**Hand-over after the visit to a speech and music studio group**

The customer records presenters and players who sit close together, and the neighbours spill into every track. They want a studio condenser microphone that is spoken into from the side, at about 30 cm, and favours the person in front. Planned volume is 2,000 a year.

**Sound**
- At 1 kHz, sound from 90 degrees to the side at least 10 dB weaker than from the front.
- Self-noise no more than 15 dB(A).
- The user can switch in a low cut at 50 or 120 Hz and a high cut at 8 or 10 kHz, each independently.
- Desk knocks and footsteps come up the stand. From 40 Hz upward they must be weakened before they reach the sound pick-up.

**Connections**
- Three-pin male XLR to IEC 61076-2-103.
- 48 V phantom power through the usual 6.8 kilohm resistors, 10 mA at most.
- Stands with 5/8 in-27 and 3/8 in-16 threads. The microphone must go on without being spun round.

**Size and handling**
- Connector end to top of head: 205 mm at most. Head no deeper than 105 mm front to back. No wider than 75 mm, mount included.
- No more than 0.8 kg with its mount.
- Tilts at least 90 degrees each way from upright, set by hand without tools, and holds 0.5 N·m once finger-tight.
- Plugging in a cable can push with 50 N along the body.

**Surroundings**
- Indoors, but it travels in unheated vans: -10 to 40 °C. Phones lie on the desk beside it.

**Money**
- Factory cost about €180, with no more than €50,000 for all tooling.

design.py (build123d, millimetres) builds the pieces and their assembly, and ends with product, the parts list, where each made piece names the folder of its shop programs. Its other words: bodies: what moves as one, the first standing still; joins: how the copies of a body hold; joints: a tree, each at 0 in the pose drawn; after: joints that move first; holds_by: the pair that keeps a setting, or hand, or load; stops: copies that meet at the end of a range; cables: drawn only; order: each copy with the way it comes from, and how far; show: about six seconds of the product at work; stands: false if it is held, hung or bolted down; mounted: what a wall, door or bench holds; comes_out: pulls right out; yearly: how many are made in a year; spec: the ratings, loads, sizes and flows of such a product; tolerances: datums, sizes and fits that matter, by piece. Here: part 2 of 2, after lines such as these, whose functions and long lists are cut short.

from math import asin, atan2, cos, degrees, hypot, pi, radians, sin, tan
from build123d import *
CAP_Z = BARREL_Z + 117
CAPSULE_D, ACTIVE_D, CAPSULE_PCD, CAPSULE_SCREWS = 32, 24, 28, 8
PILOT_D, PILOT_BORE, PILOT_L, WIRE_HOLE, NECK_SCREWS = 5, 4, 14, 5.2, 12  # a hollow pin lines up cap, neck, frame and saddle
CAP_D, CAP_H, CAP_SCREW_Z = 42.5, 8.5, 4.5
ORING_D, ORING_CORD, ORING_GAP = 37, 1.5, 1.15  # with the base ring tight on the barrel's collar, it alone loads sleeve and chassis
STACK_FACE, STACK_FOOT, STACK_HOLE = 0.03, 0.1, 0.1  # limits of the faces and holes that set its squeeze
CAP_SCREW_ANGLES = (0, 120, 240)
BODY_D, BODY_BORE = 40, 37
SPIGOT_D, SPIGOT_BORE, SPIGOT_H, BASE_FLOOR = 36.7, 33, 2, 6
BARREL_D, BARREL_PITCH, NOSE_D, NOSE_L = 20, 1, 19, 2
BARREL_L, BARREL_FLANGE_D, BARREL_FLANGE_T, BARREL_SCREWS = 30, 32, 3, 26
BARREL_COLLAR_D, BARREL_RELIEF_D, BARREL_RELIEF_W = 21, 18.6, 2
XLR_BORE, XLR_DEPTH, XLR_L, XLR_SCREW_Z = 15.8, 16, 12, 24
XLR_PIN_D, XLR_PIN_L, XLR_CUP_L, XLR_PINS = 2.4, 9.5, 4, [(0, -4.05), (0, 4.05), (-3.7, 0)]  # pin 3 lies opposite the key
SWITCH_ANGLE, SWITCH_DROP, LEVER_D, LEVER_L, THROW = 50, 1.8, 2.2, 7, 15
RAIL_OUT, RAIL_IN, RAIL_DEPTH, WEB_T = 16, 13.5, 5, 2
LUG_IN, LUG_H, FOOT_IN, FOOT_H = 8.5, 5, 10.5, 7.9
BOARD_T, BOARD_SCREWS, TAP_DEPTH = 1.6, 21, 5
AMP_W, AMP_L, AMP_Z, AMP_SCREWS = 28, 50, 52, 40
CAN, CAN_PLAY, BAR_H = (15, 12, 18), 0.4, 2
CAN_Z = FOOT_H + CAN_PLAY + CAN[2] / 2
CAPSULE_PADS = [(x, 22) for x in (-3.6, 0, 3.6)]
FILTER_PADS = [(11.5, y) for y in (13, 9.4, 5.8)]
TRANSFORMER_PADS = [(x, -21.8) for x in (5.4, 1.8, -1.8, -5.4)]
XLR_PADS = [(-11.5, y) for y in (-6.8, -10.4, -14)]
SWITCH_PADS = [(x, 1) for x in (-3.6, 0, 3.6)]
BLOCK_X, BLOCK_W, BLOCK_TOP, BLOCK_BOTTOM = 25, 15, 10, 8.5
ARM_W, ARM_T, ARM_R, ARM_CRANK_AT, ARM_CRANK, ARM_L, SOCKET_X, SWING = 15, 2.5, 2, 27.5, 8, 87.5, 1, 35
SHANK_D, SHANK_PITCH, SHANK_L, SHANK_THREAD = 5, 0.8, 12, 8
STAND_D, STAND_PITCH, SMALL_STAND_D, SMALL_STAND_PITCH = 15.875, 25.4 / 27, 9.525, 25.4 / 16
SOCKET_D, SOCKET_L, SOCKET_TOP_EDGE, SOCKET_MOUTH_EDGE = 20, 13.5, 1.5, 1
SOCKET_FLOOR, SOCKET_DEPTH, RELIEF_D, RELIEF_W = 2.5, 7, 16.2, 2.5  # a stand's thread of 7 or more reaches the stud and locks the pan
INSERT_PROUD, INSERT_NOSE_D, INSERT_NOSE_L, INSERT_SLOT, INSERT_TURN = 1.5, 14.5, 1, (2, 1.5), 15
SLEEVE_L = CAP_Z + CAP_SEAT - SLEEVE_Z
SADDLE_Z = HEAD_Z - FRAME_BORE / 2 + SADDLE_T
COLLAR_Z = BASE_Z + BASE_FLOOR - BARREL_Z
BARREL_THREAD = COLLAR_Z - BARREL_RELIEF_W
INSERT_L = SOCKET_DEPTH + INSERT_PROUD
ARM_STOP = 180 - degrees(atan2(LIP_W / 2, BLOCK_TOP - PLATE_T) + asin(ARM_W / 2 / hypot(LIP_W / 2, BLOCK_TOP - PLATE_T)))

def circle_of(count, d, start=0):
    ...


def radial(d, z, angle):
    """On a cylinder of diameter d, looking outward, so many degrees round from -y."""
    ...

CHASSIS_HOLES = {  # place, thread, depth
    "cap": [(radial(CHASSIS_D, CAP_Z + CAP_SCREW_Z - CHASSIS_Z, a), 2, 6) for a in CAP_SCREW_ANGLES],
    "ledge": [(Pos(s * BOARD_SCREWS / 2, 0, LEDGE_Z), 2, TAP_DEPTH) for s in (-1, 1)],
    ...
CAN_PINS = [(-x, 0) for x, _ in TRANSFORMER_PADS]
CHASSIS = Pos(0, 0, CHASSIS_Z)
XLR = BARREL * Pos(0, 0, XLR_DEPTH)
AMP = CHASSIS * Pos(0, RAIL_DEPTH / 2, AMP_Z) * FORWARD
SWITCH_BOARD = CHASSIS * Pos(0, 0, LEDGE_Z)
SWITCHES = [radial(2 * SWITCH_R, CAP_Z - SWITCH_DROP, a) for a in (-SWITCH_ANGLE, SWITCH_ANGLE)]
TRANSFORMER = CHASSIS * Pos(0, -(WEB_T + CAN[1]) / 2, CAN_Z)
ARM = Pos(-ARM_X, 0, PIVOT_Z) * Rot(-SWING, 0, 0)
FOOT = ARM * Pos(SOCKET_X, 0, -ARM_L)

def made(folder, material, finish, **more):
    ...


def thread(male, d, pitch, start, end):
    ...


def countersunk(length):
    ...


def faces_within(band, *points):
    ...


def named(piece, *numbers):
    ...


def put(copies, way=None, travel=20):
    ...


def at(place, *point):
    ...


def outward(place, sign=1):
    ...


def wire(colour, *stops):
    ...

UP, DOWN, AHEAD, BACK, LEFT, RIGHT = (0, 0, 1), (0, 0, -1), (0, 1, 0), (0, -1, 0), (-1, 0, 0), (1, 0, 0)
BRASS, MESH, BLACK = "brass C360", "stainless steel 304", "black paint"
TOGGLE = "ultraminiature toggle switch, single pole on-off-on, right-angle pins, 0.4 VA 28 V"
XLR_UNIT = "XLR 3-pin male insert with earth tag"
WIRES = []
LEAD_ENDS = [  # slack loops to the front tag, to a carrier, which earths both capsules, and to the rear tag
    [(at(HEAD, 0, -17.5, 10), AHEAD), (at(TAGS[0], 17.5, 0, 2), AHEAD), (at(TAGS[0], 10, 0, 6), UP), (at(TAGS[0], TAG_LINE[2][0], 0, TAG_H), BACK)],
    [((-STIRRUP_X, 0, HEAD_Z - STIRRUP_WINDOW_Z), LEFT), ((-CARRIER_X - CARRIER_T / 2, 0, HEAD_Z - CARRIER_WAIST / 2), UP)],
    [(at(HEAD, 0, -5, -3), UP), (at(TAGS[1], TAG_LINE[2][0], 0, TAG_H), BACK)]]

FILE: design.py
for (x, y), in_neck, ends, colour in zip(CAPSULE_PADS, circle_of(3, 1, 90), LEAD_ENDS, ("red", "black", "yellow")):
    WIRES.append(wire(colour, (at(AMP, x, y, BOARD_T), AHEAD), (at(AMP, x, y + 7, 5), UP), ((*in_neck, CAP_Z + CAP_SCREW_Z), UP), ((*in_neck, SADDLE_Z + 3), UP), *ends))

for pad, (x, y), colour in zip(FILTER_PADS, SWITCH_PADS, ("green", "blue", "black")):
    WIRES.append(wire(colour, (at(AMP, *pad, 0), BACK), (at(SWITCH_BOARD, x, y - 3, -12), UP), (at(SWITCH_BOARD, x, y, 0), UP)))
for pad, pin, colour in zip(TRANSFORMER_PADS, CAN_PINS, ("yellow", "black", "blue", "red")):
    WIRES.append(wire(colour, (at(AMP, *pad, 0), BACK), (at(TRANSFORMER, pin[0], 3, CAN[2] / 2 + 6), BACK), (at(TRANSFORMER, *pin, CAN[2] / 2 + 3), DOWN)))
for k, (pad, pin, colour) in enumerate(zip(XLR_PADS, XLR_PINS, ("black", "red", "blue"))):
    WIRES.append(wire(colour, (at(XLR, *pin, XLR_L + XLR_CUP_L), AHEAD), (at(CHASSIS, 4 + k, 7, FOOT_H + 4), UP),
                      (at(AMP, pad[0] + 4 - k, pad[1] - 5, 5), UP), (at(AMP, *pad, BOARD_T), BACK)))
WIRES.append(wire("black", (at(XLR, *XLR_PINS[0], XLR_L + XLR_CUP_L), AHEAD), (at(XLR, XLR_BORE / 2 - 1.5, 0, XLR_L + 2), DOWN)))  # pin 1 earths the body

ORDER = [  # each ring is cemented onto its film while that is stretched in the jig; the film is trimmed afterwards
    *[{"group": f"film {n}", "steps": [put(f"Diaphragm-{n}"), put(f"Clamp ring-{n}", AHEAD)]} for n in (1, 2)],
    *[{"group": f"terminal {n}", "steps": [put(f"Centre bush-{n}"), put(f"Centre insert-{n}", AHEAD)]} for n in (1, 2)],
    *[{"group": f"capsule {n}", "steps": [
        put(f"Backplate-{n}"), put(f"@terminal {n}", BACK),
        put([f"Spacer-{n}", f"Centre spacer-{n}"], AHEAD), put(f"@film {n}", AHEAD),
        put(named("Capsule screw", *range(CAPSULE_SCREWS * (n - 1) + 1, CAPSULE_SCREWS * n + 1)), AHEAD),
        put(f"Contact tag-{n}", AHEAD), put(f"Centre screw-{n}", AHEAD), put(f"Capsule holder-{n}", BACK), put(f"Delay cloth-{n}", BACK)]} for n in (1, 2)],
    {"group": "suspension", "steps": [
        put("Saddle-1"), put("Stirrup-1", UP), put([*named("Stirrup screw", 1, 2), "Grommet-2"], UP, 45),
        put(named("Isolator", 1, 2), LEFT), put(named("Isolator", 3, 4), RIGHT), put("Carrier-1", LEFT), put("Carrier-2", RIGHT),
        put("@capsule 1", AHEAD), put(named("Holder screw", 1, 2, 3, 4), BACK, 8), put("@capsule 2", UP, 40), put(named("Holder screw", 5, 6, 7, 8), BACK)]},
    {"group": "neck", "steps": [put("Neck-1"), put("Pilot pin-1", DOWN)]},
    {"group": "front grille", "steps": [put("Front ring-1"), put("Front dome-1", AHEAD), put("Dome liner-1", BACK, 35)]},
    {"group": "rear grille", "steps": [put("Rear ring-1"), put("Rear dome-1", BACK), put("Dome liner-2", AHEAD, 35)]},
    {"group": "switches", "steps": [put("Switch board-1"), put(["Switch-1", "Switch lever-1"], UP), put(["Switch-2", "Switch lever-2"], UP)]},
    {"group": "strap", "steps": [put("Strap-1"), put("Transformer pad-1", AHEAD)]},
    {"group": "electronics", "steps": [
        put("Chassis-1"), put("@switches", BACK, 30), put(named("Board screw", 5, 6), UP),
        put("Amplifier board-1", AHEAD), put(named("Board screw", 1, 2, 3, 4), AHEAD),
        put("Transformer-1", BACK), put("@strap", BACK), put(named("Strap screw", 1, 2), BACK),
        put("Connector barrel-1", DOWN), put(named("Barrel screw", 1, 2), DOWN, 35),
        put(["XLR insert-1", "XLR earth tag-1", *named("XLR pin", 1, 2, 3)], DOWN, 40), put("Earth screw-1", AHEAD)]},
    {"group": "sleeve", "steps": [put("Sleeve-1"), put("Side block-1", LEFT), put("Nut plate-1", UP, 45), put(named("Block screw", 1, 2), LEFT)]},
    {"group": "mount", "steps": [
        put("Socket stud-1"), put("Stand socket-1", outward(FOOT)), put("Wave washer-1", outward(FOOT)), put("Socket boss-1", outward(FOOT)),
        put("Arm-1", outward(FOOT)), put("Foot screw-1", outward(FOOT), 15), put("Thread insert-1", outward(FOOT, -1))]},
    put("Head frame-1"), put("Side mesh-1", AHEAD, 55), put("Side liner-1", AHEAD, 55), put("@neck", DOWN),
    {"put": ["@suspension"], "path": [[0, 0, 2.8], [0, 55, 0]]},  # drops over the pilot pin

    put("Cap-1", DOWN), put(named("Neck screw", 1, 2), DOWN, 30), put("Grommet-1", DOWN), put("O-ring-1", DOWN),
    put("@front grille", AHEAD), put("@rear grille", BACK), put(named("Ring screw", 1, 3), LEFT), put(named("Ring screw", 2, 4), RIGHT),
    put("@electronics", DOWN), *[put(f"Cap screw-{n}", outward(radial(0, 0, a))) for n, a in enumerate(CAP_SCREW_ANGLES, 1)],
    put("@sleeve", DOWN, 125), put("Base ring-1", DOWN),
    put("Red washer-1", LEFT), put("@mount", LEFT, 30), put("Black washer-1", LEFT), put("Lock plate-1", LEFT), put("Thumbscrew-1", LEFT),
]
COPIES = [name for entry in ORDER for step in entry.get("steps", [entry]) for name in step["put"] if name[0] != "@"]
BODIES = {"stand": ["Thread insert-1"], "socket": ["Stand socket-1"], "arm": ["Arm-1", "Foot screw-1", "Socket boss-1", "Wave washer-1", "Socket stud-1"],
          "knob": ["Thumbscrew-1"], "low cut lever": ["Switch lever-1"], "high cut lever": ["Switch lever-2"]}
BODIES["microphone"] = [name for name in COPIES if name not in sum(BODIES.values(), [])]

product = {
    "name": "Dual-capsule studio condenser microphone",
    "yearly": 2000,

    "pieces": {
        "Head frame": made("head_frame", BRASS, BLACK),
        "Side mesh": made("side_mesh", MESH, BLACK),
        "Side liner": made("side_liner", "fabric", "black fabric"),
        "Front ring": made("dome_ring", BRASS, "nickel"),
        "Rear ring": made("dome_ring", BRASS, BLACK),
        "Front dome": made("dome", MESH, "nickel"),
        "Rear dome": made("dome", MESH, BLACK),
        "Dome liner": made("dome_liner", "fabric", "black fabric"),
        "Capsule holder": made("holder", "ABS", "black plastic"),
        "Delay cloth": made("delay_cloth", "fabric", "white fabric"),  # woven polyester filter mesh
        "Backplate": made("backplate", BRASS, "brass"),
        "Centre bush": made("centre_bush", "acetal (POM)", "white plastic"),
        "Centre spacer": made("centre_spacer", "PET", "clear"),
        "Spacer": made("spacer", "PET", "clear"),
        "Diaphragm": made("diaphragm", "PET", "gold"),
        "Contact tag": made("contact_tag", "brass C260", "gold"),
        "Clamp ring": made("clamp_ring", BRASS, "brass"),
        "Carrier": made("carrier", "brass C260", "brass"),
        "Isolator": made("isolator", "silicone", "grey rubber"),
        "Stirrup": made("stirrup", "brass C260", "brass"),
        "Saddle": made("saddle", BRASS, "brass"),
        "Neck": made("neck", BRASS, BLACK),
        "Cap": made("cap", BRASS, BLACK),
        "Chassis": made("chassis", "zinc", "nickel"),
        "Amplifier board": made("amplifier_board", "FR4", "green plastic"),
        "Switch board": made("switch_board", "FR4", "black plastic"),
        "Strap": made("strap", "galvanised steel DX51D", "zinc steel"),
        "Transformer pad": made("pad", "foam", "black foam"),
        "Connector barrel": made("barrel", BRASS, "nickel", threads=[thread(True, BARREL_D, BARREL_PITCH, (0, 0, NOSE_L), (0, 0, BARREL_THREAD))]),
        "Sleeve": made("sleeve", BRASS, BLACK),
        "Base ring": made("base_ring", BRASS, BLACK, threads=[thread(False, BARREL_D, BARREL_PITCH, (0, 0, 0), (0, 0, BASE_FLOOR))]),
        "Side block": made("block", BRASS, BLACK, threads=[thread(False, SHANK_D, SHANK_PITCH, (0, 0, 0), (BLOCK_X - BODY_D / 2, 0, 0))]),
        "Nut plate": made("nut_plate", "steel DC01", "zinc steel"),
        "Red washer": made("red_washer", "phenolic laminate", "#8a4630 plastic"),
        "Black washer": made("black_washer", "phenolic laminate", "black plastic"),
        "Arm": made("arm", "structural steel S355", BLACK),  # the cold-forming grade S355MC
        "Lock plate": made("lock_plate", "steel C45", BLACK),
        "Thumbscrew": made("thumbscrew", "free-cutting steel 11SMnPb30", "blackened steel",
                           threads=[thread(True, SHANK_D, SHANK_PITCH, (0, 0, -SHANK_L), (0, 0, SHANK_THREAD - SHANK_L))]),
        "Socket boss": made("boss", BRASS, BLACK),
        "Socket stud": made("stud", BRASS, "brass"),
        "Stand socket": made("socket", BRASS, BLACK, threads=[thread(False, STAND_D, STAND_PITCH, (0, 0, 0), (0, 0, SOCKET_L - SOCKET_FLOOR - RELIEF_W))]),
        "Thread insert": made("thread_insert", BRASS, "nickel", threads=[thread(True, STAND_D, STAND_PITCH, (0, 0, INSERT_NOSE_L), (0, 0, INSERT_L))]),
        "Capsule screw": {"bought": "ISO7045 M1.6x4"},
        "Centre screw": {"bought": "ISO7045 M1.6x3"},
        "Centre insert": {"bought": "INSERT M1.6x3"},
        "Holder screw": {"bought": "ISO4762 M2x6"},
        "Stirrup screw": {"bought": "ISO7045 M2x5"},
        "Neck screw": {"bought": "ISO4762 M3x16"},
        "Board screw": {"bought": "ISO7045 M2x5"},
        "Strap screw": {"bought": "ISO7045 M2x5"},
        "Barrel screw": {"bought": "ISO4762 M2.5x8"},
        "Block screw": {"bought": "ISO4762 M2x6"},
        "Foot screw": {"bought": "ISO7380 M4x12", "finish": "blackened steel"},
        "Wave washer": {"bought": "DIN137 M8", "finish": "blackened steel"},
        "Ring screw": countersunk(4),
        "Earth screw": {**countersunk(5), "finish": "nickel"},
        "Cap screw": countersunk(8),
        "Pilot pin": {"bought": f"slotted spring pin ISO 13337 {PILOT_D}x{PILOT_L}", "material": "stainless spring steel 301", "finish": "stainless steel"},
        "Grommet": {"bought": "flanged silicone grommet for a 4 mm hole", "material": "silicone", "finish": "black rubber"},
        "O-ring": {"bought": f"ORING {ORING_D}x{ORING_CORD}"},
        "Switch": {"bought": TOGGLE, "material": "PA6", "finish": "black plastic", "grams": 0.6},
        "Switch lever": {"bought": TOGGLE, "material": "brass", "finish": "chrome", "grams": 0.2},
        "Transformer": {"bought": "audio output transformer 1:1, 150 ohm, in a shield can", "material": "steel", "finish": "nickel", "grams": 20},
        "XLR insert": {"bought": XLR_UNIT, "material": "PA6", "finish": "black plastic", "grams": 2.5},
        "XLR pin": {"bought": XLR_UNIT, "material": "brass", "finish": "silver", "grams": 1},
        "XLR earth tag": {"bought": XLR_UNIT, "material": "brass", "finish": "nickel", "grams": 0.6, "threads": [
            thread(False, 2, 0.4, (XLR_BORE / 2, 0, XLR_SCREW_Z - XLR_DEPTH), (XLR_BORE / 2 - 3, 0, XLR_SCREW_Z - XLR_DEPTH))]},
    },
    "bodies": BODIES,
    "joins": [  # soft solder on the meshes; the liners are tacked with contact glue
        ["Side mesh-1", "Head frame-1", "solder"], ["Front dome-1", "Front ring-1", "solder"], ["Rear dome-1", "Rear ring-1", "solder"],
        ["Side liner-1", "Side mesh-1", "glue"], ["Dome liner-1", "Front dome-1", "glue"], ["Dome liner-2", "Rear dome-1", "glue"],
        ["Switch-1", "Switch board-1", "solder"], ["Switch-2", "Switch board-1", "solder"], ["Pilot pin-1", "Neck-1", "press"],
        ["Grommet-1", "Pilot pin-1", "press"], ["Grommet-2", "Stirrup-1", "press"],
        *[[f"Centre bush-{n}", f"{other}-{n}", "press"] for other in ("Backplate", "Centre insert") for n in (1, 2)],  # the insert is set hot
        *[[f"Delay cloth-{n}", f"Capsule holder-{n}", "glue"] for n in (1, 2)],  # sealed round each hole
        *[[f"Diaphragm-{n}", f"Clamp ring-{n}", "glue"] for n in (1, 2)],  # the brass ring keeps the film's tension
        ["Transformer pad-1", "Strap-1", "glue"], ["Foot screw-1", "Socket stud-1", "glue"]],
    "joints": [
        # Screwed down, the socket clamps the stud's head against the insert, or against a 5/8 in stand, and locks the pan; backed off, the wave washer drags
        {"name": "socket", "type": "screw", "on": "stand", "moves": "socket", "at": at(FOOT), "axis": outward(FOOT), "pitch": STAND_PITCH, "range": [0, 8 * 360], "comes_out": True},
        {"name": "pan", "type": "hinge", "on": "socket", "moves": "arm", "at": at(FOOT), "axis": outward(FOOT),
         "after": {"socket": 180}, "holds_by": ["Thread insert-1", "Socket stud-1"]},
        {"name": "tilt", "type": "hinge", "on": "arm", "moves": "microphone", "at": at(ARM), "axis": RIGHT, "range": [-ARM_STOP - SWING, ARM_STOP - SWING],
         "after": {"clamp": 180}, "holds_by": ["Red washer-1", "Arm-1"]},
        {"name": "clamp", "type": "screw", "on": "microphone", "moves": "knob", "at": at(ARM), "axis": LEFT, "pitch": SHANK_PITCH, "range": [0, 8 * 360], "comes_out": True},
        {"name": "low cut", "type": "hinge", "on": "microphone", "moves": "low cut lever", "at": at(SWITCHES[0]), "axis": UP, "range": [0, 2 * THROW],
         "holds_by": ["Switch lever-1", "Switch-1"]},
        {"name": "high cut", "type": "hinge", "on": "microphone", "moves": "high cut lever", "at": at(SWITCHES[1]), "axis": UP, "range": [-THROW, THROW],
         "holds_by": ["Switch lever-2", "Switch-2"]}],
    "stops": [{"joint": "tilt", "at": end - SWING, "between": ["Arm-1", "Lock plate-1"]} for end in (-ARM_STOP, ARM_STOP)],
    "tolerances": {  # the long sizes of the O-ring's stack; the chassis is drilled for the cap screws from its feet
        "Chassis": {"datums": [[RAIL_OUT - 1, 0, 0], [0, -WEB_T / 2, CAN_Z], [RAIL_IN, -1, AMP_Z]], "features": faces_within(STACK_FOOT, [RAIL_OUT - 1, 0, 0]) + [
            {"at": at(place, 0, 0, -1), "d": d, "position": STACK_HOLE} for place, d, _ in CHASSIS_HOLES["cap"]]},
        "Connector barrel": {"features": faces_within(STACK_FACE, [0, (BARREL_D + BARREL_COLLAR_D) / 4, COLLAR_Z], [BARREL_SCREWS / 2, 0, BARREL_L])},
        "Sleeve": {"features": faces_within(STACK_FACE, *[[0, BODY_D / 2 - 1, z] for z in (0, SLEEVE_L)])}},
    "cables": WIRES,
    "order": ORDER,
    "show": [{"move": {"clamp": 360}, "seconds": 0.8}, {"move": {"tilt": -75}, "seconds": 1.2}, {"move": {"tilt": 35}, "seconds": 1.4},
             {"move": {"tilt": 0}, "seconds": 0.7}, {"move": {"clamp": 0}, "seconds": 0.8},
             {"move": {"low cut": 2 * THROW}, "seconds": 0.5}, {"move": {"high cut": THROW}, "seconds": 0.5}],
    "stands": False,
    "mounted": ["Thread insert-1"],
    "spec": {"grams": 700, "volts": 48, "watts": 0.11, "mates": [["Stand socket-1", "5/8-27"], ["Thread insert-1", "3/8-16"]],
             "loads": [{"joint": "tilt", "newton_metres": 0.5}, {"on": "Connector barrel-1", "newtons": 50, "way": UP}]},
}
